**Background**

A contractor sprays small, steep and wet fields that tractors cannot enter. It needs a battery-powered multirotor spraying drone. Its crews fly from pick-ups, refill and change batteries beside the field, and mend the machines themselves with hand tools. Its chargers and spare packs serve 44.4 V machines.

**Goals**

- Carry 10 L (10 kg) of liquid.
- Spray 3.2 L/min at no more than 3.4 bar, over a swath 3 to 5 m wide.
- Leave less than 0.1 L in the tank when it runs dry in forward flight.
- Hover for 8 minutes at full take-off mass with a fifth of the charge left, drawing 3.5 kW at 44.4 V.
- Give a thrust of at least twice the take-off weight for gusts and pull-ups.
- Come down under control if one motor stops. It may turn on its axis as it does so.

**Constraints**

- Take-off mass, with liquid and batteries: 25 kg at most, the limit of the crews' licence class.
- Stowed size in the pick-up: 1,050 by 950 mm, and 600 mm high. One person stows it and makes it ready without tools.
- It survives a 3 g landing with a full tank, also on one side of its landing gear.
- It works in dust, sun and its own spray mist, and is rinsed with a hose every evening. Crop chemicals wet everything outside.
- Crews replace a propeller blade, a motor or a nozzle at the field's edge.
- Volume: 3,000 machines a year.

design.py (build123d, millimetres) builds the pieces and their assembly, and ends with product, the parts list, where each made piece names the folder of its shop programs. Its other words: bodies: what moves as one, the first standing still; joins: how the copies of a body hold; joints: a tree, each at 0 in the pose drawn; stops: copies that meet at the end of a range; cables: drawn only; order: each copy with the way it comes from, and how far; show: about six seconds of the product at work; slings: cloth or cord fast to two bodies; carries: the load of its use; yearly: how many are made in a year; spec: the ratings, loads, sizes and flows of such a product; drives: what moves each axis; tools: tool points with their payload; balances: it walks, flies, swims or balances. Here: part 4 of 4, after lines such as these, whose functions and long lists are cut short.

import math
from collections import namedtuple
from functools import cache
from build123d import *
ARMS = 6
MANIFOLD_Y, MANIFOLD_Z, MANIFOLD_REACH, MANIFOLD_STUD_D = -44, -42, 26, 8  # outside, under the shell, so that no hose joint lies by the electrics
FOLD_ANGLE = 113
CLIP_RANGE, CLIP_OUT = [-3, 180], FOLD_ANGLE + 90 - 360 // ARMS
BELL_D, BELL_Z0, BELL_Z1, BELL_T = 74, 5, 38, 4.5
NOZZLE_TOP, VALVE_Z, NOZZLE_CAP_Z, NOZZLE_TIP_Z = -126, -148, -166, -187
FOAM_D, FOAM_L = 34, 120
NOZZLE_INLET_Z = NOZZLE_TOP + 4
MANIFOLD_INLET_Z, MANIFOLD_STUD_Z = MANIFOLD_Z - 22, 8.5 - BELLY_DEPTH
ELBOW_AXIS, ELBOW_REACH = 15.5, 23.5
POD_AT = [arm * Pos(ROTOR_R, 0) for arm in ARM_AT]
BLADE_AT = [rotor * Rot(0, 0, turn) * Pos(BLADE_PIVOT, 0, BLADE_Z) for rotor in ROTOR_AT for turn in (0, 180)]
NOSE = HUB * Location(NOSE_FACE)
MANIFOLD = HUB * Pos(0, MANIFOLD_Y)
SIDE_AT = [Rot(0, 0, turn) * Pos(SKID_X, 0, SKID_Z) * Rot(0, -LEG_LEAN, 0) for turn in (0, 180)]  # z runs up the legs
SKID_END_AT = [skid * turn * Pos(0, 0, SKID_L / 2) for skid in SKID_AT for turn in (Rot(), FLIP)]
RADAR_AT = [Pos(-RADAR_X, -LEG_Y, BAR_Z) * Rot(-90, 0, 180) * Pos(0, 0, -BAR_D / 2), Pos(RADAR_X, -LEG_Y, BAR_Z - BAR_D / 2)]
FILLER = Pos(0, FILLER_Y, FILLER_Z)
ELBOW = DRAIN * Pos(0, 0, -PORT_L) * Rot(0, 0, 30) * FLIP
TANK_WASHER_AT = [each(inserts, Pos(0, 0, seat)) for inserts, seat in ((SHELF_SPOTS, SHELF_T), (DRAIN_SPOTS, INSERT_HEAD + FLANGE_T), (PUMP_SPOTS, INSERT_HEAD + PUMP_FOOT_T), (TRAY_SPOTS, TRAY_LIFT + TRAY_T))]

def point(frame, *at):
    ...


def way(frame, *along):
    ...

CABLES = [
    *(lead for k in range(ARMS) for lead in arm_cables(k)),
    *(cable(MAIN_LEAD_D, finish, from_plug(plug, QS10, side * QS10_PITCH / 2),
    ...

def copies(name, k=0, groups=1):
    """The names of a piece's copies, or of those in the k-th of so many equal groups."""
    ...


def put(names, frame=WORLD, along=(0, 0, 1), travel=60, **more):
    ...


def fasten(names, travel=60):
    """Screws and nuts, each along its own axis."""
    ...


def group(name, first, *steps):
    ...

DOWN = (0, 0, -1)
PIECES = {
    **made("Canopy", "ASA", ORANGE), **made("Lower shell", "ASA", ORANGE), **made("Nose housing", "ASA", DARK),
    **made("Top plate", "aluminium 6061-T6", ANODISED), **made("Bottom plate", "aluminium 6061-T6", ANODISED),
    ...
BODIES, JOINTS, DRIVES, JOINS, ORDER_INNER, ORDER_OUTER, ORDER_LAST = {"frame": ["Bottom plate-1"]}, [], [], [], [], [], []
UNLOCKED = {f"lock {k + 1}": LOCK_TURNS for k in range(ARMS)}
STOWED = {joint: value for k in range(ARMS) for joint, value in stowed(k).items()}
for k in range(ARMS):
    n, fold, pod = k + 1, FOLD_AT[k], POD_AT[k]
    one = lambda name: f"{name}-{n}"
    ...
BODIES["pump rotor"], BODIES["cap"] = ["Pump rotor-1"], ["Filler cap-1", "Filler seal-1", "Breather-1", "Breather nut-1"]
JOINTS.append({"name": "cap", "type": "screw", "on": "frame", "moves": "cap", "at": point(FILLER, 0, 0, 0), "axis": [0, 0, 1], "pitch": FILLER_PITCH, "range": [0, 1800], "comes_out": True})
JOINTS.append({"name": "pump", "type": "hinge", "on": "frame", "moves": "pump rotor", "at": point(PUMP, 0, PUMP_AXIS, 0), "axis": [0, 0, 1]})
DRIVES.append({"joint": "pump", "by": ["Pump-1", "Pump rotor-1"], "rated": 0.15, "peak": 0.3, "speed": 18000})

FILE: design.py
JOINS += [[a, b, how] for names, b, how in (  # the avionics stand on adhesive pads, which are left out
    (copies("Press nut"), "Top plate-1", "press"), (copies("Auxiliary socket") + ["Main socket-1"], "Power board-1", "solder"), (["Main plug-1"], "Main socket-1", "press"),
    (["Flight controller-1", "Power module-1", "Receiver-1", "Antenna-1"], "Deck-1", "glue"), (["Camera-1", *copies("Lamp")], "Nose housing-1", "glue"),
    (copies("Tank insert"), "Tank-1", "press"), (copies("Bar tee A") + copies("Bar tee B") + copies("Radar saddle"), "Crossbar-1", "clamp"), (["Strainer-1"], "Tank-1", "press"), (["Filler neck-1"], "Tank-1", "weld"),
    (copies("Grommet"), "Bottom plate-1", "snap"), (copies("Hose bush"), "Bottom plate-1", "press"), (copies("Signal plug"), "Flight controller-1", "press"),
    (["Filler seal-1"], "Filler cap-1", "press"), (["Pack pad-1"], "Battery-1", "glue"),
    (copies("Strap"), "Battery plate-1", "tie"), (copies("Strap"), "Battery-1", "tie"), (copies("Strap"), "Battery-2", "tie")) for a in names]
JOINS += [[plug, socket, "press"] for plug, socket in zip(copies("Auxiliary plug") + copies("Pack plug") + copies("Sealed plug"), copies("Auxiliary socket") + copies("Battery") + copies("Radar") + ["Pump-1", "Flow meter-1"])]  # all plugs hold by their sprung contacts and pull out by hand
JOINS += [[tie, f"Leg-{leg}", "tie"] for tie, leg in zip(copies("Lead tie") + copies("Hose tie"), (1, 1, 4, 4, 2, 3))]
JOINS += [[part, f"Skid-{k + 1}", "press"] for k in range(2) for part in copies("Skid sleeve", k, 2) + copies("Skid plug", k, 2)]
JOINS += [[tee, f"Leg-{k + 1}", "clamp"] for k in range(4) for tee in copies("Skid tee", k, 4)]
JOINS += [[f"Bar tee {hand}-{k + 1}", leg, "clamp"] for k, leg in enumerate(("Leg-1", "Leg-4")) for hand in "AB"]

SHELF_WASHERS, FLANGE_WASHERS, PUMP_WASHERS, PLATE_WASHERS = (copies("Tank washer", k, len(TANK_WASHER_AT)) for k in range(len(TANK_WASHER_AT)))
ORDER = [
    {"put": ["Bottom plate-1"]}, put(copies("Grommet"), travel=15), put(copies("Board post"), travel=15), *fasten(copies("Post screw"), 15),
    group("board", "Power board-1", put(copies("Arm socket"), travel=15), put(copies("Auxiliary socket"), travel=15), put("Main socket-1", along=DOWN, travel=15)), put("@board", travel=30), *fasten(copies("Board screw"), 15),
    *ORDER_INNER, put(copies("Hose bush"), along=DOWN, travel=15),
    group("top plate", "Top plate-1", put(copies("Press nut"), along=DOWN, travel=10)), put("@top plate", travel=30), *fasten(copies("Root screw", 1, 2), 15),
    group("belly", "Lower shell-1", put("Manifold-1", along=DOWN, travel=20), *fasten(["Manifold nut-1"], 20)), put("@belly", along=DOWN, travel=80), *fasten(copies("Shell screw")),
    put(copies("Leg socket"), along=DOWN, travel=30), *fasten(copies("Socket screw")),
    *ORDER_OUTER, put(copies("Auxiliary plug"), travel=40),
    put("Deck-1", travel=20), *fasten(copies("Deck screw"), 15), put(["Flight controller-1", "Power module-1", "Receiver-1", "Antenna-1"], travel=20), *fasten(copies("Signal plug"), 15),
    group("nose", "Nose housing-1", put("Camera-1", NOSE, DOWN, 30), put(copies("Lamp"), NOSE, travel=15)),
    group("canopy", "Canopy-1", put("@nose", NOSE, travel=20), *fasten(copies("Nose screw"), 15)), put("@canopy", travel=80), *fasten(copies("Canopy screw"), 80),
    *(put(copies("Leg", k, 2), SIDE_AT[k], DOWN) for k in range(2)), *fasten(copies("Leg bolt"), 40), *fasten(copies("Leg nut"), 15),
    *(put(f"Tank rail-{k + 1}", SIDE_AT[k], DOWN, 220) for k in range(2)), *fasten(copies("Rail bolt"), 35), *fasten(copies("Rail nut"), 15),
    group("tank", "Tank-1", *fasten(copies("Tank insert"), 15), put("Strainer-1", along=DOWN, travel=40), put("Outlet flange-1", along=DOWN, travel=20), *fasten(FLANGE_WASHERS, 10), *fasten(copies("Flange screw"), 15), put("Elbow-1", along=DOWN, travel=15),
          put(["Pump-1", "Pump rotor-1"], along=(0, 1, 0), travel=20),
          *({"put": pair, "path": [[0, 5, 0], [side * 30, 0, 0]]} for side, pair in ((-1, PUMP_WASHERS[:2]), (1, PUMP_WASHERS[2:]))),  # from the sides, behind the pump's ports
          *fasten(copies("Pump screw"), 70), put("Flow meter-1", travel=80),
          put(copies("Plate spacer"), travel=45), put("Battery plate-1", travel=45), *fasten(PLATE_WASHERS, 45), *fasten(copies("Plate screw"), 50),
          put("Filler neck-1", travel=15),
          group("cap", "Filler cap-1", put("Filler seal-1", along=DOWN, travel=30), {"put": ["Tether-1"], "in_place": "opened"}, put("Breather-1", travel=15), put("Breather nut-1", along=DOWN, travel=30)),
          put("@cap", travel=30)),  # the tether's ring is stretched over the neck's thread
    put("@tank", along=(0, -1, 0), travel=450), *fasten(SHELF_WASHERS, 10), *fasten(copies("Tank screw"), 20),
    put(["Bar tee B-1", "Bar tee A-2"], along=(0, 1, 0), travel=30), {"put": ["Crossbar-1"], "path": [[0, -12, 0], [0, 0, -100]]}, put(["Bar tee A-1", "Bar tee B-2"], along=(0, -1, 0), travel=30),
    *(step for k in range(2) for step in (put(copies("Skid tee", k, 2)[0::2], SIDE_AT[k], (-1, 0, 0), 30), put(f"Skid-{k + 1}", SIDE_AT[k], (1, 0, 0), 30), put(copies("Skid tee", k, 2)[1::2], SIDE_AT[k], (1, 0, 0), 30))),
    *fasten(copies("Tee screw"), 20), *fasten(copies("Skid bolt"), 35), *fasten(copies("Skid nut"), 15),
    *(put(f"{name}-{k + 1}", end, travel=FOAM_L + 10) for k, end in enumerate(SKID_END_AT) for name in ("Skid plug", "Skid sleeve")),
    *(step for k, at in enumerate(RADAR_AT) for step in (put(copies("Radar saddle", k, 2), at, travel=22), put(f"Radar-{k + 1}", at, DOWN, 30), *fasten(copies("Saddle screw", k, 2), 15))),
    *fasten(copies("Sealed plug"), 15), {"put": copies("Lead tie") + copies("Hose tie"), "in_place": "tied"},
    *ORDER_LAST,
    group("pack", "Battery-1", put("Pack pad-1", along=(-1, 0, 0), travel=10)), *({"put": [pack], "path": [[0, 0, 5], [0, 260, 0]]} for pack in ("@pack", "Battery-2")), {"put": copies("Strap"), "in_place": "tied"},
    put(copies("Pack plug"), along=(0, 1, 0), travel=15), put("Main plug-1", along=DOWN, travel=25),
]


def all_of(joint, value):
    return {f"{joint} {k + 1}": value for k in range(ARMS)}


product = {
    "name": "Six-rotor 10-litre spraying drone",
    "yearly": 3000,
    "pieces": PIECES,
    "bodies": BODIES,
    "joins": JOINS,
    "joints": JOINTS,
    "stops": [{"joint": f"fold {k + 1}", "at": at, "between": [f"Outer hinge-{k + 1}", f"Inner hinge-{k + 1}"]} for k in range(ARMS) for at in (0, FOLD_ANGLE)],
    "slings": [["Tether-1", "frame", "cap"]],  # a plastic strap, whose ring and eye both swivel
    "drives": DRIVES,
    "tools": [{"on": "Tank-1", "at": [0, -40, 195], "payload_kg": 10}],
    "balances": True,
    "carries": [{"on": ["Tank-1"], "newtons": 100}],
    "cables": CABLES,
    "order": ORDER,
    "show": [
        {"move": {**{f"rotor {k + 1}": 1440 if k % 2 else -1440 for k in range(ARMS)}, "pump": 1440}, "seconds": 3, "steady": True},
        {"move": {**UNLOCKED, **{joint: value + (1440 if joint[-1] in "246" else -1440) * joint.startswith("rotor") for joint, value in STOWED.items()}}, "seconds": 1},
        {"move": {**all_of("fold", FOLD_ANGLE - 8), **all_of("clip", CLIP_OUT)}, "seconds": 1.3},
        {"move": {**all_of("fold", 0), **all_of("clip", 0)}, "seconds": 1.2},
    ],
    "spec": {
        "grams": 16400,
        "volts": 44.4, "watts": 3500,
        "loads": [
            {"on": "Motor bell-1", "newtons": 114, "way": [0, 0, 1], "at": point(POD_AT[0], 0, 0, BELL_Z1)},  # a rotor's thrust at peak torque
            {"on": "Blade CW-1", "newtons": 3500, "way": way(BLADE_AT[0], 1, 0, 0), "at": point(BLADE_AT[0], 130, 0, 0)},  # a blade's pull at that speed
        ],
        "flows": [  # hoses and the pump lie between these three
            {"of": "water", "bar": 0, "in": point(FILLER, 0, 0, -10), "out": point(ELBOW, ELBOW_REACH - 3, 0, ELBOW_AXIS), "bore": 4},
            {"of": "water", "bar": 3.4, "in": point(MANIFOLD, 0, 0, MANIFOLD_INLET_Z + 3), "out": point(MANIFOLD, MANIFOLD_REACH - 3, 0, MANIFOLD_Z), "bore": 3},
            {"of": "water", "bar": 3.4, "in": point(POD_AT[0], 0, 0, NOZZLE_INLET_Z - 3), "out": point(POD_AT[0], 0, 0, NOZZLE_TIP_Z + 2.8), "bore": 0.8},
        ],
    },
}
